**Talking display head on a rail cart**

**Who and why**
- A gallery's own exhibit workshop builds one for a single show: 1 a year.
- A life-size man's head on a small cart runs along a wall shelf, follows whoever stands before it and speaks to them.

**Where it goes**
- Shelf bay 2,750 mm long, 280 mm deep and 520 mm high, at chest height. Indoors, dry, some dust.
- A barrier keeps visitors about 0.8 m away.
- It uses the house adapter: 12 V, 5.5 × 2.1 mm barrel plug. Draw up to 8 W.

**What it must do**
- Follow a visitor up to 1.3 m away, over at least 1.6 m, at 0.2 m/s or more.
- Speak a recorded phrase, audible at the barrier. Staff change the phrase with the cart in place.
- Run 8 hours a day with no daily attention beyond switching on. No cable may trail from the cart.

**Safety and handling**
- It pushes on an obstacle with no more than 10 N.
- Drive toward an end is cut there even if the controller hangs, and the cart ends its run softly.
- A red latching stop button at one end cuts all power. It takes a 150 N slap.
- The head takes 100 N pressed down on its crown. The cart takes 10 N sideways at wheel height.
- Staff lift the cart out without tools, so it weighs under 2 kg. The whole work weighs under 14 kg.

**Cost**
- €1,200 for materials, bought parts and outside work.
- The workshop has woodworking tools, a bench drill and a soldering bench. Other work may go out.

The designer's answer:

**What the brief asks of the cart**

A hollow life-size head, a drive and a chassis come to about 1.56 kg by estimate, or 15.3 N. About half of that mass lies in the deck and what stands on it, so the centre of mass stands about 132 mm up. Three cases set the sizes:
- starting and stopping without pitching;
- 100 N on the crown, which with the cart's weight puts about 30 N on each wheel;
- running into an end with a dead controller.

**1. Keeping a top-heavy cart on line, yet free to lift out**

The track is a trough: a 180 mm pine plank between two boards that stand 25 mm proud as kerbs. Left open, it would let about 3.5 N sideways on the face tip the cart, and 1.6 N along the track at the crown lift an axle. Lips fixed all the way along would hold the cart down, but staff couldn't then lift it straight out. An aluminium profile would cost more and need insulating from the conductors.

Four 625 ball bearings run inside the kerbs, 204 mm apart along the cart, with 2 mm of play in all. Without them the tyres would drift into the kerbs. They sit 15 to 20 mm above the plank, below the kerbs' tops. Each sits on a stepped steel arm whose slots set the play.

Aluminium lips, 25 × 3 mm, lie on the kerbs and reach 6 mm in over these bearings, 1.25 mm above their bolts' heads. The middle 240 mm on either side is a gate under two thumb nuts. To take the cart out, staff switch off, push it aside, take off both gates, push it into the gap and lift.

On a loose track, about 28 N at the crown (118 N × 109 mm / 460 mm) would then tip all 12 kg. Four 4 × 70 mm wood screws therefore go down the plank's middle and 25 mm into the shelf, or M4 bolts if the shelf is thinner. They are drawn just snug, as the plank stands 17 mm clear of the shelf. The model has their holes, but neither the screws nor the shelf.

The tyres stand 160 mm over their outer faces. The wheelbase is only 100 mm, because a longer cart takes its length from the travel. That makes gentle starts necessary.

**2. Power without a trailing cable**

A battery for 8 W over 8 hours holds 64 Wh and needs charging every night, so it loses. Two bronze strips, 7 and 5 mm wide, lie in a painted plywood strip let flush into the plank. They stand 0.4 mm proud.

One sprung bronze leaf serves each conductor, with a carbon at either end pressing with about 0.5 N. Four carbons lift the cart by 2 N. At full side play a carbon still stays 1.5 mm from the other conductor. The treads run clear of both.

**3. One motor, held to a gentle push**

Two motors, one a wheel, would need a second bridge and encoder, and the kerbs steer anyway. One 20 mm gear motor therefore lies above a live axle and drives it through 17 and 28 teeth of module 1, 22.5 mm apart.
- **Speed:** 260 mm/s on 62 mm tyres is 80 rpm at the axle and 132 at the motor, which runs 180 free. At an estimated 2 N of drag it still reaches about 164 rpm.
- **Pitching:** (15.3 − 2) N × 49 mm / 132 mm gives 4.9 N of inertia force before an axle lifts. Ramps of 1 m/s² use 1.6 N.
- **Push:** the bridge is held to 0.43 A. The motor then gives 0.104 N m, so the tyres get 0.104 × 1.65 × 0.96 / 0.031 = 5.3 N. The motor is rated for 0.11 N m.
- **Axle:** each wheel's 30 N acts 18 mm outside its bush's middle. That gives about 60 MPa at the gear's pin hole, the weakest section of the 6 mm steel axle.
- **Bushes:** 30 N on 6 × 10 mm is 0.5 MPa, so sintered bronze is enough.

**4. Ends that don't trust the controller**

A brass feeler hangs at each end of the cart. A cam bar on the plank swings it aside about 70 mm before the pads, and a switch that is held shut at rest then opens. This cuts the drive toward that end directly; a broken lead does the same. The cart can still back away.

The motor then coasts, as shorting it could pitch the cart. At 260 mm/s the cart holds 0.053 J, which 2 N of drag uses up in 26 mm; the rotor adds to that. Foam pads on pine blocks catch what is left. In normal use the controller stops 20 mm before either switch, which leaves 1,820 mm of the 2,000 between the pads.

**5. Carrying the head, and hiding the voice**

Three M4 posts on an 88 mm circle run from the chassis cover through the deck to a turned ABS collar. 100 N is 33 N a post, or 4 MPa. The soft spot is the 4 mm cover under the post nearest its edge. If a 30 mm strip, less the post's 4.5 mm hole, carries that post across the 103 mm between the walls, it sees about 12 MPa.

A loudspeaker in the head would need holes in the face and leads through the neck. A 40 mm one sits under the cover's grille instead, and sound leaves through the 25 mm gap below the deck. 

**6. Telling where the visitor stands**

One distance sensor can't tell left from right. Two stand about 170 mm apart on the deck, splayed 8° outward, so at 1.2 m their beams are about 0.5 m apart, roughly a person's width. The cart moves toward the one that still sees somebody.

**7. Making one of each**

No moulds or dies are worth cutting for one product, and the cost aim rules them out.
- **Printed in nylon powder:** head, chassis, cover, end panels, gear housing, wheels, rockers and supply box. Bearing seats are cut afterwards. The head is hollow, and its powder leaves through the neck.
- **Laser-cut:** acrylic deck, steel arms and tab, aluminium sensor bracket, lips and gates, bronze leaves, acetal cam bars, foam.
- **Turned:** steel axles, collar, brass pinion and acetal gear; the last two are then hobbed.
- **Wood:** plank, kerbs and end blocks are sawn from planed pine; the strip is routed.
- **Bought:** gear motor, bearings, bushes, tyres, sensors, switches, loudspeaker, carbons, posts, gate studs, thumb nuts, stop button, fuse and socket.

**8. Leads, assembly and service**

The supply plug fits no other socket on the board, and both end switches share one plug, so neither can be misplaced. The sensors' leads pass round the deck's ends. The board runs 21.5 mm past the cover, to let a finger reach the record button there; the model shows the board's sockets, but not yet the button.

1. Join the plank, strip, conductors and kerbs; add the blocks, pads, cam bars, lips, gate studs and supply box.
2. Build the motor, gears and axle into their housing, then screw it into the chassis from below.
3. Fit the free axle, wheels, guide arms, pickups and board.
4. Set each end switch on its panel at the bench, then slide the panel in.
5. Fit the cover with its posts and loudspeaker, then the deck, collar and head.
6. Screw the track to the shelf, lower the cart into the gap between the lips, fit both gates and try both end switches.

Four screws from below release the cover, deck and head as one, once every plug on the board but the supply's is pulled, as some leads cross the cover. One screw releases each wheel.

**9. Check against the brief**

- Life-size head: met, about 223 mm from chin to crown.
- Bay: met. About 2,447 mm long without the plug, 240 mm from the rear kerb to the nose, and 460 mm high.
- Travel: met, 1,820 mm. Speed: met by calculation, 260 mm/s.
- Following to 1.3 m: to be tested; the sensors are rated to 1.5 m.
- Speech at the barrier: to be tested.
- Changing the phrase in place: to be tested, as the finger has only a 32 mm gap.
- 12 V and 8 W: the socket takes the house's 5.5 × 2.1 mm plug. The motor takes at most 5.2 W; the total is to be measured.
- No trailing cable: met. All-day running: to be tested in the gallery's dust, for the carbons' wear and contact.
- Push: met for a steady push, 5.3 N. The first knock of the moving cart and the finer obstacle detection are to be tested.
- End cut-off: the switch circuit is specified to do it, but that isn't shown until it has stopped a cart whose controller is held at full drive. Soft stop: to be tested; coasting is estimated at 25 to 55 mm.
- Stop button: cuts all power, as it breaks the only feed to the conductors, and latches until twisted. The 150 N slap on the box's 3 mm top is to be tested.
- 100 N on the crown: about 12 MPa in the cover, whose nylon bears about 45, and 60 MPa in the axle, whose steel yields above 300; the sag of cover and tyres is to be tested.
- 10 N sideways at wheel height: about 13 MPa in the guide arm; its screws' grip in the slots is to be tested.
- Lift-out without tools: met. The guide rollers take up 220 mm along the track, and the gap without its gates is 242 mm. The cart must rise about 40 mm to pass the gate studs, and the bay leaves 60 mm over the crown.
- Mass: about 1.56 kg for the cart and 12 kg in all, by estimate; to be weighed.
- €1,200: not costed. The printing, the other outside work and the bought parts must be priced before anything is ordered. Pine, printing without tools and a single motor serve it.

The weak spot is the tall head on its narrow cart. With the lips, 15 N along the track at the crown puts (15 N × 415 mm − 15.3 N × 50 mm) / 152 mm = 36 N on two guide rollers. Each arm then sees about 83 MPa at its outer screw's slot (18 N × 29 mm / 6.3 mm³), and its steel yields from about 140. The same push puts 15 N × 356 mm × 2 / (3 × 44 mm) = 81 N on one post, and so about 29 MPa in the cover. Nylon bears about 45 MPa, so about 23 N there (15 N × 45 / 29) could break the cover. Before release it must grow from 4 to 6 mm, to bear about 52 N (23 N × 6² / 4²). That push would put about 137 N on the two rollers and 315 MPa in their arms, so the arms must grow from 1.5 to 2.5 mm, which brings them down to about 113 MPa (315 MPa × 1.5² / 2.5²).

The barrier has to stay, but it doesn't protect staff at the shelf, on whom the head could fall from chest height. Where a gate is off, the cart tips as easily as in an open trough, so staff keep a hand on it there and refit both gates before they switch on. The cart mustn't go on show until the track is screwed to the shelf, and pushes on the head from the front, the back and along the track have shown that lips, gates, screws and cover hold.

design.py (build123d, millimetres) builds the pieces and their assembly, and ends with product, the parts list, where each made piece names the folder of its shop programs. Its other words: bodies: what moves as one, the first standing still; joins: how the copies of a body hold; joints: a tree, each at 0 in the pose drawn; holds_by: the pair that keeps a setting, or hand, or load; lifts_off: kept on by its weight, or free to be pulled out; stops: copies that meet at the end of a range; couples: gears, screws, belts and cables; followers: pushed along until they touch; springs: their two ends; cables: drawn only; order: each copy with the way it comes from, and how far; show: about six seconds of the product at work; yearly: how many are made in a year; spec: the ratings, loads, sizes and flows of such a product; drives: what moves each axis. Part 1 of 4:

FILE: design.py
"""A talking mannequin head on a small cart, which follows visitors along a timber track."""

import math

from build123d import *


# ---------------------------------------------------------------- track
TRACK_L = 2440
TRAVEL = 1000  # each way from the middle
GAUGE = 180  # between the kerbs
PLANK_T = 28
KERB_T, KERB_H, KERB_RISE, TIMBER_R = 19, 70, 25, 1.5
RUN = KERB_H - KERB_RISE  # the running surface; every height of the cart is measured from it
KERB_SCREWS = [-1140, -760, -380, 380, 760, 1140]
KERB_SCREW_Z = -PLANK_T / 2
WOOD_D, WOOD_CLEAR, WOOD_PILOT, WOOD_SINK = 4, 4.5, 2.5, 8.2
KERB_SCREW_L, BLOCK_SCREW_L = 50, 60
SHELF_SCREWS = [-900, -300, 300, 900]  # holes down the plank's middle, for 4 x 70 screws into the shelf
# Lips on the kerbs keep the guide rollers down. The middle one on either side is a gate, which comes off by hand to let the cart out
LIP_L, LIP_W, LIP_T, LIP_R, GATE_L = 1000, 25, 3, 2, 240
LIP_X, LIP_Y = 621, (GAUGE + KERB_T) / 2  # a lip's middle along the track, and the line of its screws
LIP_HOLES = [160 * k for k in range(-3, 4)]
LIP_SCREWS = [way * LIP_X + x for way in (-1, 1) for x in LIP_HOLES]
GATE_STUDS, STUD_L, STUD_IN, THUMB_D, THUMB_H = (-90, 90), 30, 20, 12, 6  # M4 studs, glued into the kerbs
STRIP_L, STRIP_W, STRIP_T, STRIP_R = 2180, 77, 3, 6  # the pale insulating strip
STRIP_Y = (STRIP_W - GAUGE) / 2
STRIP_PLAY = 0.2
RAIL_T, RAIL_PROUD = 1, 0.4  # proud of the strip, so that a shoe which runs off centre still bears on metal
RAIL_Y, RAIL_W = [-47, -56], [7, 5]  # plus and minus, both just inside the near tyres
BLOCK_L, BLOCK_W, BLOCK_H, BLOCK_PITCH = 38, 100, 38, 60  # its grain runs across the track
PAD_L, PAD_W, PAD_T, PAD_Y, PAD_Z = 25, 16, 12, 41, 24  # two on each block face the chassis's end posts; a coasting cart stops short of them
# A cam bar before each block swings the feeler aside from 70 before the pads, and holds it so
STRIKER_X, STRIKER_L, STRIKER_W, STRIKER_T = 1000, 105, 20, 8  # its nose from the middle of the track
STRIKER_FACE, STRIKER_RAMP, STRIKER_SLOPE = 19, 13, 20  # its working face from the centre line
STRIKER_HOLES, STRIKER_BACK, STRIKER_SINK = (32, 92), 14, 6.2  # its screws, from the nose and behind the face
BOX_X, BOX_L, BOX_W, BOX_H, BOX_WALL, BOX_R = 1194, 48, 110, 54, 3, 5
BOX_FLANGE, BOX_FLANGE_T, BOX_PITCH = 140, 4, 126
BOX_SCREW_D, BOX_SCREW_L, BOX_PILOT = 3, 20, 1.8
BOX_PORT_Y, BOX_PORT_Z, BOX_NOTCH, BOX_NOTCH_Y = 34, 24, 8, -46
CLIP_X, CLIP_Y, CLIP_SCREW_D, CLIP_SCREW_L = 1136, -57, 3.5, 16  # relieves the feeds' soldered ends
CLIP_D, CLIP_W, CLIP_T, CLIP_BEND, CLIP_GAP, CLIP_HOLE, CLIP_REACH, CLIP_END = 3, 10, 1.2, 1, 0.2, 4.4, 9.5, 14.5  # nylon P-clip

# ---------------------------------------------------------------- chassis
WHEELBASE, AXLE_Z = 100, 31
CHASSIS_L, CHASSIS_W, CHASSIS_R, WALL = 178, 108, 4, 2.5
TUB_L, FLOOR_Z, LEDGE_Z = 152, 10, 22  # the deep part's length and underside; the underside of the ends, which overhang it
FLOOR_TOP, LEDGE_TOP = FLOOR_Z + WALL, LEDGE_Z + WALL
SILL_Z, SEAT_Z = 33, 55  # tops of the corners and of the cover's seat
POD_L, POD_Y, POD_Z = 30, 69, 40  # the bulge between the wheels
# Each end wall has a post and a pillar at either side, which take the guide arms' screws, and a slim post where it steps down to its panel
END_X = (CHASSIS_L - WALL) / 2
END_POST_D, END_POST_Y, PILLAR_D, PILLAR_Y, SLIM_POST_D, SLIM_POST_Y, POST_TOP_R = 8, 46, 6, 59, 7, 24, 1.5
END_HEIGHTS = [(64, 57, 67), (48, 52, 52)]  # at the driven end and at the free one: wall, posts, pillars
PANEL_FROM, PANEL_TO, PANEL_Z, PANEL_LOW_Z, PANEL_SLOPE = -43.5, 22, 52, 39, (-28, -38)  # between the floors of the posts' grooves; where its top edge falls
PANEL_RIB_D, PANEL_RIB_Y, PANEL_RIB_Z = 3, -30, 47
PANEL_SCREW = (13, 3)  # across the wall, and in from its inner face
BOSS_D, LOW_BOSS_Z = 7, 17.5
SCREW_D, SCREW_L, LONG_L, SCREW_CLEAR, SCREW_PILOT = 2.9, 9.5, 13, 3.2, 2.3  # ST2.9 tapping screws
SMALL_D, SMALL_L, SMALL_CLEAR, SMALL_PILOT = 2.2, 6.5, 2.5, 1.75  # ST2.2 tapping screws
M2, M2_CLEAR, M3, M3_CLEAR = 2, 2.4, 3, 3.4
WIRE_HOLE, WIRE_D, FEED_D, SIGNAL_D = 3, 1.2, 1.5, 1
COVER_FROM, COVER_TO, COVER_T = -31, 54, 4
COVER_TOP = SEAT_Z + COVER_T
# The cover's screws go up wells from below, so that cover, deck and head come off as one
COVER_SCREWS = [(-25, -40), (-23, 48.5), (37, -48.5), (37, 48.5)]
WELL_D, WELL_BORE, WELL_TOP, COVER_BOSS_Z = 9, 6.2, 50, 64
COVER_RIB_H, COVER_RIB_Y = 5, 26.5
BOARD_X, BOARD_Z, BOARD_L, BOARD_W, BOARD_T, BOARD_INSET = 36.5, 36.5, 78, 86, 1.6, 4.5
BOARD_HOLES = [(i * (BOARD_L / 2 - BOARD_INSET), j * (BOARD_W / 2 - BOARD_INSET)) for i in (-1, 1) for j in (-1, 1)]
PH_PITCH, XH_PITCH, JST_WALL, JST_FLOOR, JST_KEY, JST_GRIP = 2, 2.5, 0.5, 1.5, 1, 0.06
JST = {"PH": (PH_PITCH, 3.9, 4.5, 6, 8), "XH": (XH_PITCH, 4.9, 5.75, 7, 9.8)}  # pitch, length beyond the end poles, thickness, height, height with the plug
# The supply's plug is too thick for any other socket, and both end switches share one plug, so that they can't be swapped
PLUG_KINDS = {"Inlet": ("XH", 2), "Two-pole": ("PH", 2), "Three-pole": ("PH", 3), "Four-pole": ("PH", 4), "Six-pole": ("PH", 6)}  # series, poles
SOCKETS = {"supply": (34, -29, "Inlet"), "motor": (34, -16, "Six-pole"), "end switches": (34, -3, "Four-pole"), "speaker": (23, 38, "Two-pole"),
           "left sensor": (25, -1, "Three-pole"), "right sensor": (34, 7, "Three-pole")}  # x and y on the board

# ---------------------------------------------------------------- wheels and axles
TYRE_D, TYRE_W, TYRE_BORE, TYRE_RING, TYRE_SHOULDER = 62, 22, 30, 45, 4
TYRE_WEB, TYRE_EYE = 1.5, 16  # the inner sidewall covers the rim
TYRE_BAND, TYRE_DISH = 52, 0.8  # the outer sidewall is sunk between its ring and the shoulder's band
OVER_TYRES = 160
TYRE_Y = OVER_TYRES / 2 - TYRE_W
RIM_D, RIM_LIP, RIM_PROUD, RIM_WALL, HUB_D, SPOKES = 32, 2, 0.5, 2, 14, 5
AXLE_BAR, AXLE_D, AXLE_PLAY, AXLE_THREAD, AXLE_DRILL, AXLE_DRILLED = 6, 5.95, 0.4, 9, 2.5, 12  # both ends are tapped M3
HUB_FLOOR, HUB_RECESS_D, HUB_RECESS, HUB_RELIEF, WHEEL_SCREW_L = 3, 6.4, 2, 4, 10  # one screw draws each wheel onto its axle's end
DOG_D, DOG_L, DOG_HOLE, DOG_INSET = 2, 10, 2.05, 3.5  # a loose cross pin lies in a slot of each driven hub
BUSH_BORE, BUSH_OD, BUSH_L, BUSH_FLANGE, BUSH_T, BUSH_CH = 6, 10, 10, 14, 2, 0.3  # ISO 2795 sintered bush
BUSH_SEAT = BUSH_OD - 0.05  # tighter in nylon than in metal; the wheel's hub shuts the flange in
HUB_Y = CHASSIS_W / 2 + BUSH_T + AXLE_PLAY  # the hubs' inner faces
AXLE_HALF = OVER_TYRES / 2 + RIM_PROUD - HUB_RECESS - HUB_FLOOR
TUBE_D, TUBE_BORE, SEAT_DEPTH = 15, 8, 10

# ---------------------------------------------------------------- drive: a 20 mm gear motor, 78 to 1, and one greased spur stage
MOTOR_D, MOTOR_GEARS, MOTOR_CAN_L, MOTOR_CAN_FLATS, MOTOR_PITCH = 20, 18, 25, 15.4, 15
MOTOR_SHAFT, MOTOR_FLAT, MOTOR_SHAFT_L, MOTOR_FLAT_L, MOTOR_BOSS, MOTOR_BOSS_H = 4, 3.5, 18, 12, 7, 1.5
MOTOR_THREAD, MOTOR_CLEAR, MOTOR_THREAD_L, MOTOR_SCREW_L, MOTOR_SEAT = 2.5, 2.9, 4, 6, MOTOR_BOSS + 0.2  # its M2.5 screws enter 3
ENCODER_GAP, ENCODER_L, MAGNET_D, ENCODER_PLUG_AT, ENCODER_PLUG, ZH_PITCH = 1.5, 7, 9, 6.5, (10.5, 3.5, 7), 1.5
MOTOR_STALL, MOTOR_STALL_A, MOTOR_IDLE_A, MOTOR_LIMIT_A = 0.45, 1.6, 0.08, 0.43  # N m at its shaft; amperes, the last as the bridge allows
TOP_SPEED, MESH_EFFICIENCY = 260, 0.96  # mm/s, held by the encoder: 132 rpm at the motor's shaft
MODULE, PRESSURE, BACKLASH, PINION_TEETH, WHEEL_TEETH = 1, 20, 0.1, 17, 28
RATIO, CENTRES = WHEEL_TEETH / PINION_TEETH, MODULE * (WHEEL_TEETH + PINION_TEETH) / 2
PINION_Y, PINION_W, PINION_HUB_D, GEAR_W, GEAR_HUB_D, GEAR_HUB_L, SET_SCREW_L = 25, 7, 12, 6, 12, 6, 4
PINION_BORE, GEAR_Y = MOTOR_SHAFT, PINION_Y + (PINION_W - GEAR_W) / 2
PIN_D, PIN_L = 2, 10  # ISO 8752
MOTOR_LEAN = 90 + 2 * 360 / WHEEL_TEETH  # the motor lies over the axle, two teeth toward the end
MOTOR_Y, CASE_WALL, LID_PILOT, LID_WALL, LID_FLANGE = 19, 1.5, 1.5, 2.5, 3
CASE_RIM_Y, CASE_BACK_Y, LID_ROOM_Y = MOTOR_Y + CASE_WALL, -25, 39
CASE_R, EAR_R, SOLE_L = AXLE_Z - FLOOR_TOP, 4.5, 15
# The pale housing is an arch over the gears that falls in one rounded shoulder to the motor's nose
ARCH_AT, ARCH_R, NOSE_R, BELLY_R = (-9, 29), 16, 13.5, (18, 14.5)  # the last round the axle, at the rim and at the back
SHOULDER = [0, 0.02, 0.13, 0.36, 0.63, 0.85, 0.96, 1, 1, 1]  # how far it has fallen, at even steps from the rim to the back
AXLE_ROOM_D, AXLE_ROOM_Y = 19, -10
VENT_Y, VENT_PITCH, VENT_W, VENT_L = -15, 4, 2, 12  # three slots over the motor's can
CAP_T, CAP_L, CAP_R, CAP_ROOM, CAP_WINDOW = 2.5, 13, 7, 10.5, (12, 5)
FOOT_W, FOOT_L, FOOT_Y, FOOT_PILOT_L = 10, 8, (40, 46), 11.5
PRINT_PLAY = 0.25


def step(start, length, angle):
    return start[0] + length * math.cos(math.radians(angle)), start[1] + length * math.sin(math.radians(angle))


# as (x, z) from the driven axle
MOTOR_AT = step((0, 0), CENTRES, MOTOR_LEAN)
MOTOR_SCREWS = [step(MOTOR_AT, MOTOR_PITCH / 2, angle) for angle in (0, 180)]
LID_OUTLINE = [((0, 0), CASE_R), (MOTOR_AT, NOSE_R)]
LID_SCREWS = [(-17.5, EAR_R - CASE_R), (17.5, EAR_R - CASE_R), step(MOTOR_AT, 17.5, 90)]
CAP_SCREWS = [step((0, 0), 13, MOTOR_LEAN + way * 51) for way in (1, -1)]
CASE_FEET = [(10, 11), (0, -FOOT_Y[0]), (0, FOOT_Y[1])]  # x from the axle, y; their screws' heads pass beside the strikers

# ---------------------------------------------------------------- guides and shoes
ROLLER_X, ROLLER_Y, ROLLER_Z = 102, 81, 15
ROLLER_BORE, ROLLER_D, ROLLER_W, ROLLER_RING = 5, 16, 5, 8.5  # 625 bearing
SPACER_D, SPACER_BORE, SPACER_T, ROLLER_BOLT_L = 8, 5.2, 1, 12
# Each arm is a triangular plate under an end of the chassis. Along its raised outer edge it steps down to a tab for the roller
ARM_T, ARM_R, ARM_TIP_R, ARM_ANGLE, ARM_SLOPE = 1.5, 1.5, 7, 60, 70
ARM_STEP_AT, ARM_STEP_SIDES = 17, (-12.5, 12)  # along the arm from the roller, and to either side
ARM_ROOT, ARM_EYE_AT, ARM_EYE = (81, 17), (95, 53), 4  # its inner corner and a spare hole, from the cart's middle
ARM_SET = 2  # slots for its screws set the rollers' play between the kerbs
ARM_DROP = LEDGE_Z - ROLLER_Z + SPACER_T
# One leaf for each conductor, with a carbon on either end. Free, the carbons hang 4.5 lower: each presses with 0.5 N
SHOES = [(-11, RAIL_Y[0]), (0, RAIL_Y[1] + 1)]  # the second keeps 1 from the tyres
SHOE_T, SHOE_W, SHOE_FOOT_W, SHOE_R, SHOE_FOOT, SHOE_PITCH, SHOE_TOE, SHOE_SLOPE, SHOE_FREE = 0.3, 4, 6, 1.5, 18, 10, 9, 12, 9
CARBON_L, CARBON_W, CARBON_H, CARBON_BEVEL = 8, 4, 4, 1

# ---------------------------------------------------------------- feelers and end switches
# Sizes lie across the end panel as one faces it from inside. The second end is the first turned round
# The feeler's top is bent over and runs through the panel, as the shaft of the rocker that hangs behind it
FEELER_D, FEELER_BORE, FEELER_L, FEELER_SHAFT, FEELER_BEND, FEELER_LEAN = 2.9, 3.2, 50, 18, 4.5, 14
SLEEVE_D, SLEEVE_WALL, SLEEVE_L, SLEEVE_AT = 5, 1, 11, 5
PIVOT_AT, PIVOT_BOSS, LUG_T, LUG_BRIDGE = (-22, PANEL_Z), 10, 2, (5.5, 8.5)  # the lug carries the shaft's inner end
ROCKER_T, ROCKER_W, ROCKER_HUB, ROCKER_PLAY, ROCKER_SWING, ROCKER_PIN = 8, 6, 9, 0.3, 17, (1, 8)  # the last ISO 8752
ADJUSTER_AT, NOSE_AT, SPRING_AT, TAIL_AT, REST_W = 10, 14, 18, 24, 3.5  # below the pivot
# An M3 set screw in the rocker holds the lever down, and goes 2 either way. It is run in until the switch clicks, then 3/4 turn more, and locked
ADJUSTER_L, ADJUSTER_OUT, ADJUSTER_TIP, ADJUSTER_NUT = 12, 2.5, 2.3, (5.5, 1.5)
INSERT_D, INSERT_L = 4, 4  # its thread is a brass heat-set insert, on which the lock nut bears
SPRING_D, SPRING_WIRE, SPRING_COILS, SPRING_FREE, SPRING_L, CUP_DEPTH, CUP_WALL, PIP_D, PIP_H = 4.5, 0.4, 13, 18, 13, 4, 1.5, 3, 1.5  # 1.2 N at rest
SWITCH_SCREW_L, SWITCH_PAD_D = 12, 5
SWITCH_L, SWITCH_H, SWITCH_T, SWITCH_BELOW, SWITCH_PITCH, SWITCH_HOLE = 19.8, 10.2, 6.4, 2.9, 9.5, 2.35  # 20 x 10 microswitch
SWITCH_HX, SWITCH_HY, SWITCH_REACH, SWITCH_LIFT, SWITCH_SWING, LEVER_W, LEVER_T = -8.6, 7.6, 16, 12.5, 10.5, 3.6, 0.3
PLUNGER_X, PLUNGER_D, TAB_X, TAB_W, TAB_L, TAB_T, TAB_EYE, TAB_EYE_AT = -2.5, 2, (-8, 0.8, 8), 3.2, 6.4, 0.5, 1.6, 4.2
SWITCH_HELD, TIP_ON_LEVER = 9, 15  # at rest the set screw holds the lever down, midway between its operating point and its stop

# ---------------------------------------------------------------- deck, sensors, speaker
DECK_X, DECK_L, DECK_W, DECK_T, DECK_TOP, DECK_R = 10, 226, 176, 3, 87, 2
NECK_X, POST_CIRCLE, POST_TURN = 4, 88, 9
POST_ANGLES = [POST_TURN + 120 * k for k in range(3)]
POSTS = [step((0, 0), POST_CIRCLE / 2, angle) for angle in POST_ANGLES]
POST_D, POST_L, POST_TOP, POST_CLEAR, UPPER_SLEEVE, LOWER_SLEEVE = 4, 93, 140.5, 4.5, 30, 15
NUTS = {2: (4, 1.6), 3: (5.5, 2.4), 4: (7, 3.2), 5: (8, 2.5), 8: (13, 4)}  # across flats, height
LOCK_RINGS = {3: (5.2, 4.4, 1.6), 4: (6.6, 5.6, 1.8)}  # a lock nut's crown: across below and above, height
PAN_HEADS = {2: (4, 1.6), 2.5: (5, 2.1), 3: (5.6, 2.4)}  # ISO 7045: across, height
WASHERS = {3: (3.2, 7, 0.5), 4: (4.3, 9, 0.8)}  # bore, outside, thickness
SENSOR_SPAN, SENSOR_Y, SENSOR_SPLAY, SENSOR_RISE = 170, -58, 8, 8.5  # pivots on the deck; the lenses' height over it
SENSOR_L, SENSOR_H, SENSOR_BASE, SENSOR_DEEP, SENSOR_PITCH, SENSOR_EAR, SENSOR_EAR_T = 29.5, 13, 8.3, 18, 37, 7.5, 1.5  # Sharp GP2
HOOD_L, HOOD_H, LENS_D, LENS_PITCH = 28, 12, 9, 17
PLUG_L, PLUG_T, PLUG_H, PLUG_SUNK = 9.5, 5, 8, 2  # JST PH, three poles
BRACKET_T, BRACKET_R, BRACKET_L, BRACKET_H, BRACKET_FOOT, BRACKET_PIVOT = 1.5, 1.5, 46, 14, 17, 11
SENSOR_SCREW_L, PIVOT_SCREW_L = 8, 10
# The right sensor stands on a black steel tab, whose tongue runs out to the deck's edge and is screwed there; sizes from the middle of the sensor's back
TONGUE_T, TONGUE_R, TONGUE_END, TONGUE_TOE, TONGUE_EDGES, TONGUE_SCREWS = 1, 1, -42, 13, (-3, -16), [(-35, -8.5), (-25, -8.5)]
SPEAKER_X, SPEAKER_Z = 8, 53
SPEAKER_D, SPEAKER_H, SPEAKER_RIM, SPEAKER_RIM_H, SPEAKER_SHEET = 40, 5.5, 2.6, 0.7, 0.5
SPEAKER_TRAY, SPEAKER_FLOOR, SPEAKER_CUP, SPEAKER_VENT = 3, 32.6, 17, 3.5
CUSHION_T, CUSHION_SQUEEZE = 3, 0.9  # a foam ring between the clamp and the speaker's rim
CLAMP_Z = SPEAKER_Z - SPEAKER_RIM_H - SPEAKER_SHEET - CUSHION_T + CUSHION_SQUEEZE
CLAMP_T, CLAMP_BORE, CLAMP_D, CLAMP_CIRCLE, CLAMP_EAR = 2, 35, 44, 48, 6.5
CLAMP_SCREWS = [step((0, 0), CLAMP_CIRCLE / 2, angle) for angle in (45, 135, 225, 315)]
GRILLE_HOLE, GRILLE_RINGS = 3, [(5, 6), (10, 12), (15, 18)]  # radius, holes

# ---------------------------------------------------------------- supply parts
STOP_D, STOP_COLLAR, STOP_COLLAR_H, STOP_HEAD, STOP_HEAD_H, STOP_RISE, STOP_TRAVEL = 16, 20, 5, 30, 14, 27, 4
STOP_NECK, STOP_NUT_H, STOP_DEEP, STOP_BLOCK_W, STOP_BLOCK_L, STOP_TAB_W, STOP_TAB_L = 9.5, 4, 28, 8.8, 17.8, 2.8, 6
STOP_PANEL = 2  # the nut's own origin is the front of a panel so thick
STOP_STEM, STOP_TAB_PITCH = 0.82 * STOP_D, STOP_BLOCK_L - 1.6 * STOP_TAB_W
PORT_D = 8  # M8 x 1 neck of the socket
HOLDER_D, HOLDER_HEAD, HOLDER_HEAD_H, HOLDER_DEEP, HOLDER_NUT = 12, 15, 9, 26, (14, 3)

# ---------------------------------------------------------------- collar and head
COLLAR_D, COLLAR_H, COLLAR_BORE, COLLAR_FLOOR, COLLAR_R, COLLAR_TOP, LEAD_IN = 106, 22, 100, 3.5, 1.5, 152, 0.5
SPIGOT_D, SPIGOT_L, SPIGOT_BORE, SPIGOT_NOTCH, SPIGOT_NOTCH_L, NECK_FLOOR = 99.5, 17, 86, 11, 6.3, 4
NECK_SCREWS, NECK_SCREW_Z, NECK_BOSS = (55, 90, 125), -7, 4  # angles, at the nape; each has a boss inside
HEAD_TURN = -6
HEAD_WALL = 3.2  # one hollow shell
# Rings from the collar to the crown; those round the jaw slope up toward the nape.
# z in front, z behind, y in front, y where widest, y behind, half width, fullness and taper of the front half
HEAD_RINGS = [
    (0, 0, -53, 0, 53, 53, 2.0, 0),
    (13, 20, -56, 0, 53, 54, 2.0, 0),
    (27, 44, -58, 0, 53, 55, 2.0, 0),
    (40, 68, -60, -2, 55, 56, 2.0, 0.05),  # throat
    (41, 86, -78, -6, 59, 58, 2.2, 0.2),
    (40, 94, -101, -16, 63, 63, 2.5, 0.4),  # jaw
    (48, 102, -109, -18, 66, 66, 2.7, 0.35),
    (60, 110, -109, -18, 70, 68, 2.7, 0.3),  # chin
    (74, 119, -106, -18, 76, 70, 2.7, 0.2),
    (90, 129, -107, -17, 84, 72, 2.7, 0.12),  # mouth
    (110, 141, -105, -15, 94, 75, 2.8, 0.05),
    (131, 154, -102, -10, 102, 77, 2.9, 0.03),  # cheekbones
    (153, 168, -98, -3, 106, 79, 2.9, 0.07),  # eyes
    (175, 185, -101, 4, 107, 80, 2.8, 0.09),  # brows
    (200, 205, -96, 4, 102, 79, 2.6, 0.06),
    (225, 227, -85, 2, 89, 71, 2.4, 0.02),
    (248, 248, -62, 0, 66, 53, 2.2, 0),
    (263, 263, -26, 0, 30, 24, 2.0, 0),
    (263, 263, 0, 0, 0, 0, 2.0, 0),  # crown
]
SECTIONS = [2, 2, 3, 4, 4, 4, 4, 6, 13, 14, 14, 16, 16, 5, 4, 4, 4, 4]  # from each ring to the next
TURNS = [*(1.5 * k for k in range(25)), 38, 41, 45, 50, *range(56, 126, 6), 130, 139, 149, 159, 169, 180]  # from the nose round to the nape
FACE_FROM_Y, FACE_FROM_RING = -45, 4.5
# x (on the sides: y), z, half length, half breadth, slope, bow, height
FACE_SWELLS = {
    "brow": (30, 172, 25, 8, 3, -0.01, 2.5),
    "eye socket": (28, 154, 21, 12, 0, 0, -7.5),
    "inner eye corner": (17, 153, 7, 10, 0, 0, -2.5),
    "eyeball": (34, 151.5, 13, 8.5, 0, 0, 6),
    "cheekbone": (48, 128, 18, 14, 20, 0, 3),
    "cheek": (34, 110, 18, 10, -55, 0, 2),
    "cheek hollow": (52, 92, 16, 12, 60, 0, -1.5),
    "smile line": (28, 98, 17, 4, -68, -0.01, -1.3),
    "muzzle": (0, 94, 22, 17, 0, 0, 1.5),
    "mouth corner": (27, 88, 5, 5, 0, 0, -1.5),
    "philtrum": (0, 103, 3.5, 6, 0, 0, -0.5),
    "chin fold": (0, 74, 17, 4.5, 0, -0.01, -1),
    "chin": (9, 58, 12, 11, 0, 0, 1.5),
    "chin cleft": (0, 58, 4.5, 8, 0, 0, -0.4),
}
SIDE_SWELLS = {
    "temple": (-52, 172, 22, 18, 0, 0, -1.5),
    "ear bowl": (-3, 122, 17, 11, 70, 0, -6),
    "behind the jaw": (9, 84, 24, 13, 62, 0, -5),
}
NOSE_ROWS = [(107, 0, 6), (110, 3, 7), (113, 15, 10), (119, 26, 13), (126, 29, 13), (136, 24, 12),
             (148, 15, 11), (160, 7, 11), (170, 2, 13), (184, 0, 15)]  # z, height over the face, half breadth
NOSE_WING = (11, 118, 9, 9, 11)  # x, z, half width, half height, height
EYE = (34, 151, 15, 6, 4, 1.8)  # x, z, half length, opening above and below, thickness of the lids
LID_CREASE = (34, 161, 15, 1.3, 0, -0.02, -0.9)
MOUTH_Z, MOUTH_HALF, UPPER_LIP, LOWER_LIP, CUPIDS_BOW = 89, 27, (5, 3), (7, 4), (3.5, 0.2)  # lips: crest from the mouth's line, height
# The ear's rim from the top round the back: y, z, and x of the rim, of the fold inside it and of the groove between them
EAR_RIM = [(3, 155, 83, 80, 79), (13, 151, 85, 81, 79), (18, 140, 86, 84, 80), (17, 125, 85, 84, 80), (11, 110, 83, 82, 79),
           (3, 98, 79, 79, 78), (-6, 90, 75, 76, 76), (-14, 89, 72, 75, 74), (-19, 96, 71, 74, 73), (-19, 109, 73, 75, 74),
           (-17, 122, 75, 78, 78), (-15, 137, 77, 76, 77), (-9, 150, 80, 78, 78)]
EAR_BOWL, EAR_ROOT = (73, -4, 121), 56

UP = (Align.CENTER, Align.CENTER, Align.MIN)
DOWN = (Align.CENTER, Align.CENTER, Align.MAX)


# ================================================================ sketching aids
def across(y):
    """The plane at y, drawn on in x and z; its normal points to -y."""
    return Plane.XZ.offset(-y)


def wrap(circles, inset=0):
    """The taut outline round circles (centre, radius), listed anticlockwise."""
    pairs = list(zip(circles, circles[1:] + circles[:1]))
    ways = [math.degrees(math.atan2(b[1] - a[1], b[0] - a[0]) - math.acos((ra - rb) / math.dist(a, b))) for (a, ra), (b, rb) in pairs]
    with BuildSketch(mode=Mode.PRIVATE) as outline:
        with BuildLine():
            for k, ((a, ra), (b, rb)) in enumerate(pairs):
                CenterArc(a, ra - inset, ways[k - 1], (ways[k] - ways[k - 1]) % 360)
                Line(step(a, ra - inset, ways[k]), step(b, rb - inset, ways[k]))
        make_face()
    return outline.sketch


def tip_radius(teeth):
    return MODULE * (teeth / 2 + 1)


def spur(teeth):
    """An involute spur gear's outline, with a tooth on +x."""
    pressure = math.radians(PRESSURE)
    pitch = MODULE * teeth / 2
    base, tip, root = pitch * math.cos(pressure), tip_radius(teeth), pitch - 1.25 * MODULE
    thick = MODULE * math.pi / 2 - BACKLASH
    start = max(base, root)

    def flank(r, side, middle=0):
        lean = math.acos(min(base / r, 1))
        half = thick / (2 * pitch) + math.tan(pressure) - pressure - math.tan(lean) + lean
        return step((0, 0), r, middle + side * math.degrees(half))

    half_pitch = 180 / teeth
    with BuildLine(mode=Mode.PRIVATE) as tooth:
        for side in (-1, 1):
            ThreePointArc(*(flank(r, side) for r in (start, (start + tip) / 2, tip)))
            if root < start:
                Line(flank(root, side), flank(start, side))
        RadiusArc(flank(tip, -1), flank(tip, 1), -tip)
        RadiusArc(flank(root, 1), flank(root, -1, 2 * half_pitch), -root)
    return Face(Wire([edge.rotate(Axis.Z, 2 * k * half_pitch) for k in range(teeth) for edge in tooth.edges()]))


def bent(path, thickness, radius):
    """The edge of a strip whose mid-plane follows path, with that inner radius in its bends."""
    ways = [math.degrees(math.atan2(b[1] - a[1], b[0] - a[0])) for a, b in zip(path, path[1:])]
    corners = [(p, before, (after - before + 180) % 360 - 180) for p, before, after in zip(path, ways[:1] + ways, ways + ways[-1:])]
    with BuildSketch(mode=Mode.PRIVATE) as edge:
        with BuildLine():
            for side in (-1, 1):
                FilletPolyline(*(step(p, side * thickness / 2 / math.cos(math.radians(turn / 2)), way + turn / 2 + 90) for p, way, turn in corners),
                               radius=[radius + thickness * (side * turn < 0) for _, _, turn in corners[1:-1]])
            for p, way, _ in (corners[0], corners[-1]):
                Line(step(p, thickness / 2, way - 90), step(p, thickness / 2, way + 90))
        make_face()
    return edge.sketch


# ================================================================ head
def blend(rows, s):
    """The row at s (0 to the last row's number) on the fair curve that the rows guide."""
    k = min(int(s), len(rows) - 2)
    t = s - k
    before = rows[k - 1] if k else [2 * a - b for a, b in zip(rows[0], rows[1])]
    after = rows[k + 2] if k + 2 < len(rows) else [2 * a - b for a, b in zip(rows[-1], rows[-2])]
    shares = ((1 - t) ** 3, 3 * t ** 3 - 6 * t * t + 4, -3 * t ** 3 + 3 * t * t + 3 * t + 1, t ** 3)
    return [sum(w * v for w, v in zip(shares, column)) / 6 for column in zip(before, rows[k], rows[k + 1], after)]


def row_at(rows, z):
    """The blended row whose first size is z."""
    low, high = 0, len(rows) - 1
    while high - low > 1e-4:
        s = (low + high) / 2
        low, high = (s, high) if blend(rows, s)[0] < z else (low, s)
    return blend(rows, low)


def ramp(v, width):
    """A soft step from 0 to 1 at v = 0."""
    return (1 + math.tanh(v / width)) / 2


def swell(u, v, u0, v0, length, breadth, slope, bow, height):
    """A soft, bowed ridge or hollow round (u0, v0)."""
    c, s = math.cos(math.radians(slope)), math.sin(math.radians(slope))
    along, aside = (u - u0) * c + (v - v0) * s, (v - v0) * c - (u - u0) * s
    return height * math.exp(-(along / length) ** 2 - ((aside - bow * along ** 2) / breadth) ** 2)


def nose(x, z):
    if not NOSE_ROWS[0][0] < z < NOSE_ROWS[-1][0]:
        return 0
    _, height, breadth = row_at(NOSE_ROWS, z)
    wing_x, wing_z, wide, high, out = NOSE_WING
    ridge = height * math.exp(-(x / breadth) ** 2.5)
    wing = out * math.exp(-(((x - wing_x) / wide) ** 2 + ((z - wing_z) / high) ** 2) ** 2.5)
    return (ridge ** 4 + wing ** 4) ** 0.25


def eyelids(x, z):
    eye_x, eye_z, length, above, below, lid = EYE
    arch = 1 - ((x - eye_x) / length) ** 2
    opening = ramp(eye_z + above * arch - z, 0.7) * ramp(z - eye_z + below * arch, 0.7) * ramp(arch, 0.1)
    return swell(x, z, *LID_CREASE) - lid * opening


def lips(x, z):
    full = max(1 - (x / MOUTH_HALF) ** 2, 0.02)
    crest, height = UPPER_LIP if z > MOUTH_Z else LOWER_LIP
    if z > MOUTH_Z:
        crest *= 1 - CUPIDS_BOW[1] * math.exp(-(x / CUPIDS_BOW[0]) ** 2)
    rise = abs(z - MOUTH_Z) / (crest * full)
    parting = swell(x, z, 0, MOUTH_Z, MOUTH_HALF, 1.2, 0, 0, -1)
    return parting + height * full * rise * math.exp((1 - rise ** 1.5) / 1.5)


def features(x, z):
    """How far the face stands out from its ring."""
    return sum(swell(side * x, z, *s) for s in FACE_SWELLS.values() for side in (1, -1)) + nose(x, z) + eyelids(x, z) + lips(x, z)


def sockets(x, z):
    """The only features that the inside of the wall follows."""
    return sum(swell(x, z, *FACE_SWELLS[name]) for name in ("eye socket", "inner eye corner"))


def head_point(s, turn, relief):
    """The skin on ring s, so many degrees round from the nose."""
    z_front, z_back, y_front, y_wide, y_back, half, full, taper = blend(HEAD_RINGS, s)
    aside, ahead = math.sin(math.radians(turn)), math.cos(math.radians(turn))
    if ahead > 0:
        r = (abs(aside) ** full + ahead ** full) ** (-1 / full)
        x, y = half * r * aside * (1 - taper * (r * ahead) ** 2), y_wide + (y_front - y_wide) * r * ahead
    else:
        x, y = half * aside, y_wide - (y_back - y_wide) * ahead
    z = z_front + (z_back - z_front) * (y - y_front) / (y_back - y_front)
    outward = sum(swell(y, z, *v) for v in SIDE_SWELLS.values()) * x * abs(x) / half ** 2
    forward = relief(abs(x), z) * ramp(FACE_FROM_Y - y, 12) * ramp(s - FACE_FROM_RING, 0.6)
    return Vector(x + outward, y - forward, z)


def room_point(s, turn):
    """The inside of the wall under head_point."""
    here = head_point(s, turn, sockets)
    inward = (head_point(s + 0.01, turn, sockets) - here).cross(head_point(s, turn + 0.1, sockets) - head_point(s, turn - 0.1, sockets))
    return here + inward.normalized() * HEAD_WALL


def both_sides(half):
    """A whole section from its half at +x, starting at the nape."""
    return [Vector(-p.X, p.Y, p.Z) for p in half[:0:-1]] + half[:-1]


def levelled(section, z):
    return [Vector(p.X, p.Y, z) for p in section]


def skinned(sections):
    return Solid.make_loft([Wire([Edge.make_spline(points, periodic=True, parameters=list(range(len(points) + 1)))]) for points in sections])


def head_skin():
    places = [k + i / n for k, n in enumerate(SECTIONS) for i in range(n)] + [len(SECTIONS) - 0.06]
    return skinned([both_sides([head_point(s, turn, features) for turn in TURNS]) for s in places])


def head_room():
    sections = [both_sides([room_point(k / 3, turn) for turn in range(0, 181, 6)]) for k in range(1, 3 * len(SECTIONS))]
    return skinned([levelled(sections[0], NECK_FLOOR), *sections[1:-1], levelled(sections[-1], sections[-1][0].Z)])


def ear():
    """Lofted from its root in the skull, out round the rim, and in over the groove and the fold to the bowl."""
    floor, bowl_y, bowl_z = EAR_BOWL
    ribs = []
    for y, z, rim, fold, groove in EAR_RIM:
        rib = [(0.7, EAR_ROOT), (0.72, rim - 11), (0.92, rim - 6), (1.03, rim - 2), (0.96, rim + 1), (0.86, rim + 1),
               (0.76, groove - 1), (0.64, (groove + fold) / 2), (0.52, fold + 1), (0.4, (fold + floor) / 2), (0.26, floor), (0.1, floor)]
        places = [blend(rib, k / 3) for k in range(3 * len(rib) - 2)]
        ribs.append([Vector(x, bowl_y + (y - bowl_y) * share, bowl_z + (z - bowl_z) * share) for share, x in places])
    return skinned([list(section) for section in zip(*ribs)])


def radial(angle, radius, z):
    """A place on a cylinder, with z pointing outward."""
    return Rot(0, 0, angle) * Pos(radius, 0, z) * Rot(0, 90, 0)


def make_head():
    left_ear = ear()
    with BuildPart() as head:
        add([head_skin(), left_ear, left_ear.mirror(Plane.YZ)])
        add(head_room(), mode=Mode.SUBTRACT)
        with BuildPart(mode=Mode.PRIVATE) as spigot:
            Cylinder(SPIGOT_D / 2, SPIGOT_L, align=DOWN)
            chamfer(spigot.edges().sort_by(Axis.Z)[0], 2 * LEAD_IN)
            with Locations(*[Rot(0, 0, angle - HEAD_TURN) * Pos(POST_CIRCLE / 2, 0, -SPIGOT_L) for angle in POST_ANGLES]):
                Box(2 * SPIGOT_NOTCH, SPIGOT_NOTCH, SPIGOT_NOTCH_L, align=UP, mode=Mode.SUBTRACT)  # notches over the posts' nuts, which clock the head
            with Locations(*[radial(angle, SPIGOT_D / 2, NECK_SCREW_Z) for angle in NECK_SCREWS]):
                Hole(SCREW_PILOT / 2, LONG_L)
        add(spigot.part)
        with BuildPart(mode=Mode.SUBTRACT):
            with Locations((0, 0, NECK_FLOOR + 1)):
                Cylinder(SPIGOT_BORE / 2, 2 * SPIGOT_L, align=DOWN)
            with Locations(*[radial(angle, SPIGOT_BORE / 2 - NECK_BOSS, NECK_SCREW_Z) for angle in NECK_SCREWS]):
                Cylinder(BOSS_D / 2, 2 * NECK_BOSS, align=UP, mode=Mode.SUBTRACT)
    return head.part


def make_collar():
    with BuildPart() as collar:
        Cylinder(COLLAR_D / 2, COLLAR_H, align=DOWN)
        fillet(collar.edges().sort_by(Axis.Z)[0], COLLAR_R)
        Hole(COLLAR_BORE / 2, COLLAR_H - COLLAR_FLOOR)
        chamfer(collar.edges().group_by(Axis.Z)[-1].sort_by(SortBy.RADIUS)[0], LEAD_IN)
        with Locations(*POSTS):
            Hole(POST_CLEAR / 2)
        with Locations(*[radial(angle + HEAD_TURN, COLLAR_D / 2, NECK_SCREW_Z) for angle in NECK_SCREWS]):
            Hole(SCREW_CLEAR / 2, SCREW_L)
    return collar.part


# ================================================================ deck and sensors
SENSOR_PIVOTS = [(DECK_X + side * SENSOR_SPAN / 2, SENSOR_Y) for side in (-1, 1)]
DECK_POSTS = [(NECK_X + x - DECK_X, y) for x, y in POSTS]
SENSOR_SEATS = [Pos(x, y) * Rot(0, 0, way * SENSOR_SPLAY) for (x, y), way in zip(SENSOR_PIVOTS, (-1, 1))]
TAB_SEAT = SENSOR_SEATS[1] * Pos(0, -BRACKET_PIVOT)
DECK_SCREWS = [SENSOR_SEATS[0], *[TAB_SEAT * Pos(x, y) for x, y in TONGUE_SCREWS]]


def make_deck():
    with BuildPart() as deck:
        with BuildSketch():
            RectangleRounded(DECK_L, DECK_W, DECK_R)
            with Locations(*DECK_POSTS):
                Circle(POST_CLEAR / 2, mode=Mode.SUBTRACT)
            with Locations(*[Pos(-DECK_X, 0) * place for place in DECK_SCREWS]):
                Circle(M3_CLEAR / 2, mode=Mode.SUBTRACT)
        extrude(amount=DECK_T)
    return deck.part


BRACKET_KNEE = (BRACKET_T / 2 - BRACKET_PIVOT, BRACKET_T / 2)
BRACKET_PATH = [(BRACKET_FOOT - BRACKET_PIVOT, BRACKET_KNEE[1]), BRACKET_KNEE, (BRACKET_KNEE[0], BRACKET_H)]


def make_sensor_bracket():
    """An angle that swivels about the hole in its foot."""
    with BuildPart() as bracket:
        extrude(Plane.YZ * bent(BRACKET_PATH, BRACKET_T, BRACKET_R), BRACKET_L / 2, both=True)
        Hole(M3_CLEAR / 2)
        with Locations(across(-BRACKET_PIVOT)):
            with Locations((-SENSOR_PITCH / 2, SENSOR_RISE), (SENSOR_PITCH / 2, SENSOR_RISE)):
                Hole(M3_CLEAR / 2, 2 * BRACKET_T)
    return bracket.part


TONGUE_KNEE = (TONGUE_T / 2, TONGUE_T / 2)
TONGUE_PATH = [(TONGUE_EDGES[1], TONGUE_KNEE[1]), TONGUE_KNEE, (TONGUE_KNEE[0], BRACKET_H)]


def tab_plan(reach):
    """The tab from above; its upright ends at y = reach."""
    (back, front), half = TONGUE_EDGES, BRACKET_L / 2
    with BuildSketch(mode=Mode.PRIVATE) as plan:
        Polygon((TONGUE_END, front), (TONGUE_TOE, front), (half, back), (half, reach), (-half, reach), (-half, back), (TONGUE_END, back), align=None)
        fillet(plan.vertices().group_by(Axis.X)[0], TONGUE_R)
        with Locations(*TONGUE_SCREWS):
            Circle(M3_CLEAR / 2, mode=Mode.SUBTRACT)
    return plan.sketch


def make_sensor_tab():
    """Its foot lies under the sensor, and its upright behind it."""
    with BuildPart() as tab:
        extrude(Plane.YZ * bent(TONGUE_PATH, TONGUE_T, TONGUE_R), -TONGUE_END, both=True)
        extrude(tab_plan(2 * TONGUE_T), BRACKET_H, mode=Mode.INTERSECT)
        with Locations(across(0)):
            with Locations((-SENSOR_PITCH / 2, SENSOR_RISE), (SENSOR_PITCH / 2, SENSOR_RISE)):
                Hole(M3_CLEAR / 2, 2 * TONGUE_T)
    return tab.part


def make_sensor():
    """Its back lies on z = 0, it looks along z, and its socket is at +y."""
    with BuildPart() as sensor:
        with BuildSketch():
            SlotCenterToCenter(SENSOR_PITCH, SENSOR_EAR)
            with GridLocations(SENSOR_PITCH, 0, 2, 1):
                Circle(SCREW_CLEAR / 2, mode=Mode.SUBTRACT)
        extrude(amount=SENSOR_EAR_T)
        Box(SENSOR_L, SENSOR_H, SENSOR_BASE, align=UP)
        with BuildSketch():
            RectangleRounded(HOOD_L, HOOD_H, 2)
        extrude(amount=SENSOR_DEEP)
        with Locations((0, 0, SENSOR_DEEP)):
            with GridLocations(LENS_PITCH, 0, 2, 1):
                Cylinder(LENS_D / 2, 3, align=DOWN, mode=Mode.SUBTRACT)
            Box(3, HOOD_H, 6, align=DOWN, mode=Mode.SUBTRACT)  # gap between sender and receiver
        with Locations((0, 0, SENSOR_DEEP - 3 - LENS_D + 1.5)):
            with GridLocations(LENS_PITCH, 0, 2, 1):
                Sphere(LENS_D, arc_size1=57)
        with Locations((0, SENSOR_H / 2, SENSOR_BASE / 2)):
            Box(PLUG_L, 2 * PLUG_SUNK, PLUG_T, mode=Mode.SUBTRACT)
    return sensor.part


def make_sensor_plug():
    with BuildPart() as plug:
        Box(PLUG_L, PLUG_T + JST_GRIP, PLUG_SUNK + PLUG_H - 2, align=UP)
        Box(PLUG_L - 1.5, PLUG_T - 1, PLUG_SUNK + PLUG_H, align=UP)
        with Locations((0, -PLUG_T / 2, PLUG_SUNK + 3)):
            Box(3, 1, 4)  # key
    return plug.part


# ================================================================ chassis
CORNER_SIGNS = [(i, j) for i in (-1, 1) for j in (-1, 1)]
ARM_SCREWS = [(i * END_X, j * y) for y in (END_POST_Y, PILLAR_Y) for i, j in CORNER_SIGNS]
SHOE_SCREWS = [(x + way * SHOE_PITCH / 2, y) for x, y in SHOES for way in (-1, 1)]
CASE_SCREWS = [(x - WHEELBASE / 2, y) for x, y in CASE_FEET]
BOARD_SCREWS = [(BOARD_X + x, y) for x, y in BOARD_HOLES]
ENDS = [Rot(0, 0, 0), Rot(0, 0, 180)]
# the end walls' inner faces: x runs across, y up and z inward
END_WALLS = [end * Location(Plane((WALL - CHASSIS_L / 2, 0, 0), x_dir=(0, 1, 0), z_dir=(1, 0, 0))) for end in ENDS]
UPRIGHT = Rot(-90, 0, 0)  # on an end wall, turns z up
PANEL_FOOT = Pos(PANEL_SCREW[0], LEDGE_TOP, PANEL_SCREW[1]) * UPRIGHT
PIVOT_L = ROCKER_T + 2 * ROCKER_PLAY
HELD_SLOPE = SWITCH_LIFT - SWITCH_HELD
TIP_AT = step(step((SWITCH_HX, SWITCH_HY), TIP_ON_LEVER, HELD_SLOPE), LEVER_T / 2, HELD_SLOPE + 90)  # where the set screw bears, from the switch's holes
SWITCH_AT = (PIVOT_AT[0] + ROCKER_W / 2 + ADJUSTER_OUT + TIP_AT[1], PIVOT_AT[1] - ADJUSTER_AT + ADJUSTER_TIP / 2 - TIP_AT[0])  # it stands on end
SWITCH_SCREWS = [(SWITCH_AT[0], SWITCH_AT[1] + way * SWITCH_PITCH / 2) for way in (-1, 1)]
SWITCH_PAD = (PIVOT_L - SWITCH_T) / 2
SPRING_SEAT = Pos(PIVOT_AT[0] - ROCKER_W / 2 - SPRING_L, PIVOT_AT[1] - SPRING_AT, PIVOT_L / 2) * Rot(0, 90, 0)


def make_end_panel():
    """The middle of an end wall. It slides down between two posts, and hides the rocker, spring and switch on its inner face."""
    left, right, cup = PANEL_FROM + PRINT_PLAY, PANEL_TO - PRINT_PLAY, SPRING_D / 2 + PRINT_PLAY
    seat, height, _ = SPRING_SEAT.position
    tail, _ = step(step(PIVOT_AT, TAIL_AT, -90 - ROCKER_SWING), ROCKER_W / 2, 180 - ROCKER_SWING)  # the tail's corner at full swing
    stops = height - cup - PRINT_PLAY  # their tops
    with BuildPart() as panel:
        with BuildSketch():
            Polygon((left, LEDGE_TOP), (right, LEDGE_TOP), (right, PANEL_Z), (PANEL_SLOPE[0], PANEL_Z), (PANEL_SLOPE[1], PANEL_LOW_Z), (left, PANEL_LOW_Z), align=None)
            with Locations(PIVOT_AT):
                Circle(PIVOT_BOSS / 2)
        extrude(amount=-WALL)
        with Locations(Pos(PANEL_RIB_Y, LEDGE_TOP, -WALL) * UPRIGHT):
            Cylinder(PANEL_RIB_D / 2, PANEL_RIB_Z - LEDGE_TOP, align=UP)
        # the lug behind the rocker, on its bridge
        near, far = LUG_BRIDGE
        with Locations(PIVOT_AT):
            with Locations((near, 0)):
                Box(far - near, ROCKER_HUB / 2, PIVOT_L, align=(Align.MIN, Align.MAX, Align.MIN))
            with Locations((0, 0, PIVOT_L)):
                Cylinder(PIVOT_BOSS / 2, LUG_T, align=UP)
                Box(far, ROCKER_HUB / 2, LUG_T, align=(Align.MIN, Align.MAX, Align.MIN))
            Hole(FEELER_BORE / 2, 2 * PIVOT_L)
        # the stop at rest, and the spring's cup with the stop at full swing
        with BuildSketch():
            with Locations((PIVOT_AT[0], LEDGE_TOP)):
                Rectangle(REST_W, stops - LEDGE_TOP, align=(Align.MIN, Align.MIN))
            back, rim, top = seat - CUP_WALL, seat + CUP_DEPTH, height + cup + CUP_WALL
            Polygon((back, LEDGE_TOP), (tail, LEDGE_TOP), (tail, stops), (rim, stops), (rim, top), (back, top), align=None)
        extrude(amount=PIVOT_L / 2 + cup + CUP_WALL)
        with Locations(SPRING_SEAT):
            Cylinder(cup, CUP_DEPTH, align=UP, mode=Mode.SUBTRACT)
        # pads for the switch, and the boss for the panel's screw
        with Locations(*SWITCH_SCREWS):
            Cylinder(SWITCH_PAD_D / 2, SWITCH_PAD, align=UP)
            Hole(M2_CLEAR / 2, 2 * WALL)
        with Locations(PANEL_FOOT):
            Cylinder(BOSS_D / 2, SCREW_L, align=UP)
            Hole(SCREW_PILOT / 2, SCREW_L)
    return panel.part


def end_wall(wall_z, post_z, pillar_z):
    """The posts and pillars of the end at -x, and the high part of its wall."""
    with BuildPart(mode=Mode.PRIVATE) as end:
        for diameter, places, top in ((END_POST_D, (-END_POST_Y, END_POST_Y), post_z), (PILLAR_D, (-PILLAR_Y, PILLAR_Y), pillar_z), (SLIM_POST_D, (SLIM_POST_Y,), pillar_z)):
            with Locations(*[(-END_X, y, LEDGE_Z) for y in places]):
                Cylinder(diameter / 2, top - LEDGE_Z, align=UP)
        fillet(end.edges().filter_by(GeomType.CIRCLE).filter_by(lambda rim: rim.center().Z > SILL_Z), POST_TOP_R)
        with Locations((-END_X, 0, LEDGE_Z)):
            Box(WALL, 2 * PILLAR_Y, SILL_Z - LEDGE_Z, align=UP)
        with Locations((-END_X, SLIM_POST_Y, LEDGE_Z)):
            Box(WALL, PILLAR_Y - SLIM_POST_Y, wall_z - LEDGE_Z, align=(Align.CENTER, Align.MIN, Align.MIN))
    return end.part

def make_chassis():
    end, side, axle = CHASSIS_L / 2, CHASSIS_W / 2, WHEELBASE / 2
    with BuildPart() as chassis:
        # tub
        with Locations((0, 0, FLOOR_Z)):
            Box(TUB_L, CHASSIS_W, LEDGE_Z - FLOOR_Z, align=UP)
        fillet(chassis.edges().filter_by(Axis.Y).group_by(Axis.Z)[0], CHASSIS_R)
        with Locations((0, 0, LEDGE_Z)):
            Box(CHASSIS_L, CHASSIS_W, SILL_Z - LEDGE_Z, align=UP)
        with BuildSketch(Plane.XZ):  # the side walls rise to the cover's seat
            Polygon((-axle + TUBE_D / 2 + 2, SILL_Z), (TUB_L / 2 - WALL, SILL_Z), (COVER_TO + 1, SEAT_Z), (COVER_FROM - 1, SEAT_Z), align=None)
        extrude(amount=side, both=True)
        with BuildSketch(Plane.XY.offset(FLOOR_Z)):
            RectangleRounded(POD_L, 2 * POD_Y, CHASSIS_R)
        extrude(amount=POD_Z - FLOOR_Z)
        for length, floor in ((TUB_L, FLOOR_TOP), (CHASSIS_L, LEDGE_TOP)):
            with Locations((0, 0, floor)):
                Box(length - 2 * WALL, CHASSIS_W - 2 * WALL, SEAT_Z, align=UP, mode=Mode.SUBTRACT)
        with BuildSketch(Plane.XY.offset(FLOOR_TOP)):
            RectangleRounded(POD_L - 2 * WALL, 2 * (POD_Y - WALL), CHASSIS_R - WALL)
        extrude(amount=POD_Z - WALL - FLOOR_TOP, mode=Mode.SUBTRACT)
        with Locations((0, 0, FLOOR_Z)):  # a rib on each pod
            with GridLocations(0, 2 * POD_Y, 1, 2):
                Cylinder(WALL / 2, POD_Z - FLOOR_Z, align=UP)
        # end walls, with the grooves for their panels and the pilots for the guide arms' screws
        add([turn * end_wall(*heights) for turn, heights in zip(ENDS, END_HEIGHTS)])
        with Locations(*[wall * Pos(PANEL_FROM, LEDGE_TOP, -WALL / 2) for wall in END_WALLS]):
            Box(PANEL_TO - PANEL_FROM, DECK_TOP, WALL + 2 * PRINT_PLAY, align=(Align.MIN, Align.MIN, Align.CENTER), mode=Mode.SUBTRACT)
        with Locations(*[wall * PANEL_FOOT for wall in END_WALLS]):
            Hole(SCREW_CLEAR / 2, WALL)
        with Locations(*[(x, y, LEDGE_Z) for x, y in ARM_SCREWS]):
            Hole(SCREW_PILOT / 2, SCREW_L)
        # cradles for the gear case's tubes, and seats for the free axle's bushes
        with BuildSketch(Plane.XZ):
            with Locations((-axle, AXLE_Z + TUBE_D / 2)):
                SlotCenterToCenter(TUBE_D, TUBE_D + 2 * PRINT_PLAY, rotation=90)
        extrude(amount=side, both=True, mode=Mode.SUBTRACT)
        with Locations(*[Pos(axle, way * side, AXLE_Z) * Rot(-90 * way, 0, 0) for way in (-1, 1)]):
            Cylinder(TUBE_D / 2, BUSH_L - BUSH_T, align=DOWN)
            CounterSinkHole(BUSH_SEAT / 2, BUSH_OD / 2 + LEAD_IN, SEAT_DEPTH, counter_sink_angle=90)
        # screw bosses
        for places, top, width in ((COVER_SCREWS, SEAT_Z, WELL_D), (BOARD_SCREWS, BOARD_Z, BOSS_D), (SHOE_SCREWS, LOW_BOSS_Z, BOSS_D - 2)):
            with Locations(*[(x, y, FLOOR_TOP) for x, y in places]):
                Cylinder(width / 2, top - FLOOR_TOP, align=UP)
        with Locations(*[Pos(x, y, FLOOR_Z) * Rot(180, 0, 0) for x, y in COVER_SCREWS]):
            CounterBoreHole(SCREW_CLEAR / 2, WELL_BORE / 2, WELL_TOP - FLOOR_Z, SEAT_Z - FLOOR_Z)
        with Locations(*[(x, y, BOARD_Z) for x, y in BOARD_SCREWS]):
            Hole(SCREW_PILOT / 2, SCREW_L)
        with Locations(*[(x, y, LOW_BOSS_Z) for x, y in SHOE_SCREWS]):
            Hole(SMALL_PILOT / 2, LOW_BOSS_Z - FLOOR_Z)
        with Locations(*[(x, y, FLOOR_TOP) for x, y in CASE_SCREWS]):
            Hole(SCREW_CLEAR / 2, WALL)
        with Locations(*[(x, y, FLOOR_TOP) for x, y in SHOES]):
            Hole(WIRE_HOLE / 2, WALL)
    return chassis.part


def make_cover():
    """Carries the three posts and the loudspeaker."""
    with BuildPart() as cover:
        with BuildSketch(Plane.XY.offset(SEAT_Z)):
            with Locations(((COVER_FROM + COVER_TO) / 2, 0)):
                RectangleRounded(COVER_TO - COVER_FROM, CHASSIS_W, CHASSIS_R)
        extrude(amount=COVER_T)
        with Locations(*[((COVER_FROM + COVER_TO) / 2, way * COVER_RIB_Y, SEAT_Z) for way in (-1, 1)]):
            Box(COVER_TO - COVER_FROM - 2 * CHASSIS_R, 2, COVER_RIB_H, align=DOWN)
        with Locations((SPEAKER_X, 0, SEAT_Z)):
            Cylinder(CLAMP_D / 2, SEAT_Z - CLAMP_Z, align=DOWN)
            with Locations(*CLAMP_SCREWS):
                Cylinder(CLAMP_EAR / 2, SEAT_Z - CLAMP_Z, align=DOWN)
                Hole(SMALL_PILOT / 2)
            Cylinder(SPEAKER_D / 2 - SPEAKER_RIM, SEAT_Z - CLAMP_Z, align=DOWN, mode=Mode.SUBTRACT)
            for radius, count in GRILLE_RINGS:
                with PolarLocations(radius, count):
                    Hole(GRILLE_HOLE / 2)
        with Locations((SPEAKER_X, 0, SPEAKER_Z)):
            Cylinder(SPEAKER_D / 2 + PRINT_PLAY, SPEAKER_Z - CLAMP_Z, align=DOWN, mode=Mode.SUBTRACT)
        with Locations(*[(NECK_X + x, y) for x, y in POSTS]):
            Hole(POST_CLEAR / 2, 2 * COVER_TOP)
        with Locations(*[(x, y, COVER_BOSS_Z) for x, y in COVER_SCREWS]):
            Cylinder(BOSS_D / 2, COVER_BOSS_Z - COVER_TOP, align=DOWN)
            Hole(SCREW_PILOT / 2, COVER_BOSS_Z - SEAT_Z)
    return cover.part


def clamp_outline():
    with BuildSketch(mode=Mode.PRIVATE) as outline:
        Circle(CLAMP_D / 2)
        with Locations(*CLAMP_SCREWS):
            Circle(CLAMP_EAR / 2)
            Circle(SMALL_CLEAR / 2, mode=Mode.SUBTRACT)
        Circle(CLAMP_BORE / 2, mode=Mode.SUBTRACT)
    return outline.sketch


def make_speaker_clamp():
    with BuildPart() as clamp:
        extrude(clamp_outline(), CLAMP_T)
    return clamp.part


def make_speaker_cushion():
    with BuildPart() as cushion:
        Cylinder(SPEAKER_D / 2, CUSHION_T, align=UP)
        Hole(CLAMP_BORE / 2)
    return cushion.part


def make_board():
    with BuildPart() as board:
        with BuildSketch():
            Rectangle(BOARD_L, BOARD_W)
            with Locations(*BOARD_HOLES):
                Circle(SCREW_CLEAR / 2, mode=Mode.SUBTRACT)
        extrude(amount=BOARD_T)
    return board.part


def on_arm(x, y):
    """A place on the cart's corner at +x, +y, as along the arm from its roller, and to the side."""
    return step((0, 0), math.dist((x, y), (ROLLER_X, ROLLER_Y)), math.degrees(math.atan2(ROLLER_Y - y, ROLLER_X - x)) - ARM_ANGLE)


ARM_FOOT_AT = ARM_STEP_AT - ARM_DROP / math.tan(math.radians(ARM_SLOPE))
ARM_PATH = [(-ARM_TIP_R, ARM_T / 2 - ARM_DROP), (ARM_FOOT_AT, ARM_T / 2 - ARM_DROP), (ARM_STEP_AT, ARM_T / 2), (on_arm(*ARM_ROOT)[0], ARM_T / 2)]


def arm_plan(gain=0):
    """The guide arm from above, with the roller's bolt at the origin; in the flat its step takes up gain more."""
    def plate(x, y):
        along, aside = on_arm(x, y)
        return along + gain, aside

    foot, brow, (inner, outer) = ARM_FOOT_AT - 2 * ARM_R, ARM_STEP_AT + 2 * ARM_R + gain, ARM_STEP_SIDES
    with BuildSketch(mode=Mode.PRIVATE) as plan:
        with BuildLine():
            Polyline((0, -ARM_TIP_R), (foot, inner), (brow, inner), plate(*ARM_ROOT), (brow, outer), (foot, outer), (0, ARM_TIP_R))
            CenterArc((0, 0), ARM_TIP_R, 90, 180)
        make_face()
        fillet(plan.vertices().sort_by(Axis.X)[-1], ARM_R)
        Circle(SPACER_BORE / 2, mode=Mode.SUBTRACT)
        with Locations(plate(*ARM_EYE_AT)):
            Circle(ARM_EYE / 2, mode=Mode.SUBTRACT)
        with Locations(plate(END_X, END_POST_Y), plate(END_X, PILLAR_Y)):
            SlotCenterToCenter(ARM_SET, M3_CLEAR, rotation=90 - ARM_ANGLE, mode=Mode.SUBTRACT)
    return plan.sketch


def make_guide_arm():
    with BuildPart() as arm:
        extrude(Plane.XZ * bent(ARM_PATH, ARM_T, ARM_R), ROLLER_Y, both=True)
        extrude(arm_plan(), 2 * ARM_DROP, both=True, mode=Mode.INTERSECT)
    return arm.part


def make_mirrored_guide_arm():
    return mirror(make_guide_arm(), Plane.XZ)


def make_roller_spacer():
    with BuildPart() as spacer:
        Cylinder(SPACER_D / 2, SPACER_T, align=UP)
        Hole(SPACER_BORE / 2)
    return spacer.part


SHOE_DROP = FLOOR_Z - SHOE_T - CARBON_H - RAIL_PROUD
SHOE_HEEL = SHOE_FOOT / 2 + SHOE_DROP / math.tan(math.radians(SHOE_SLOPE))
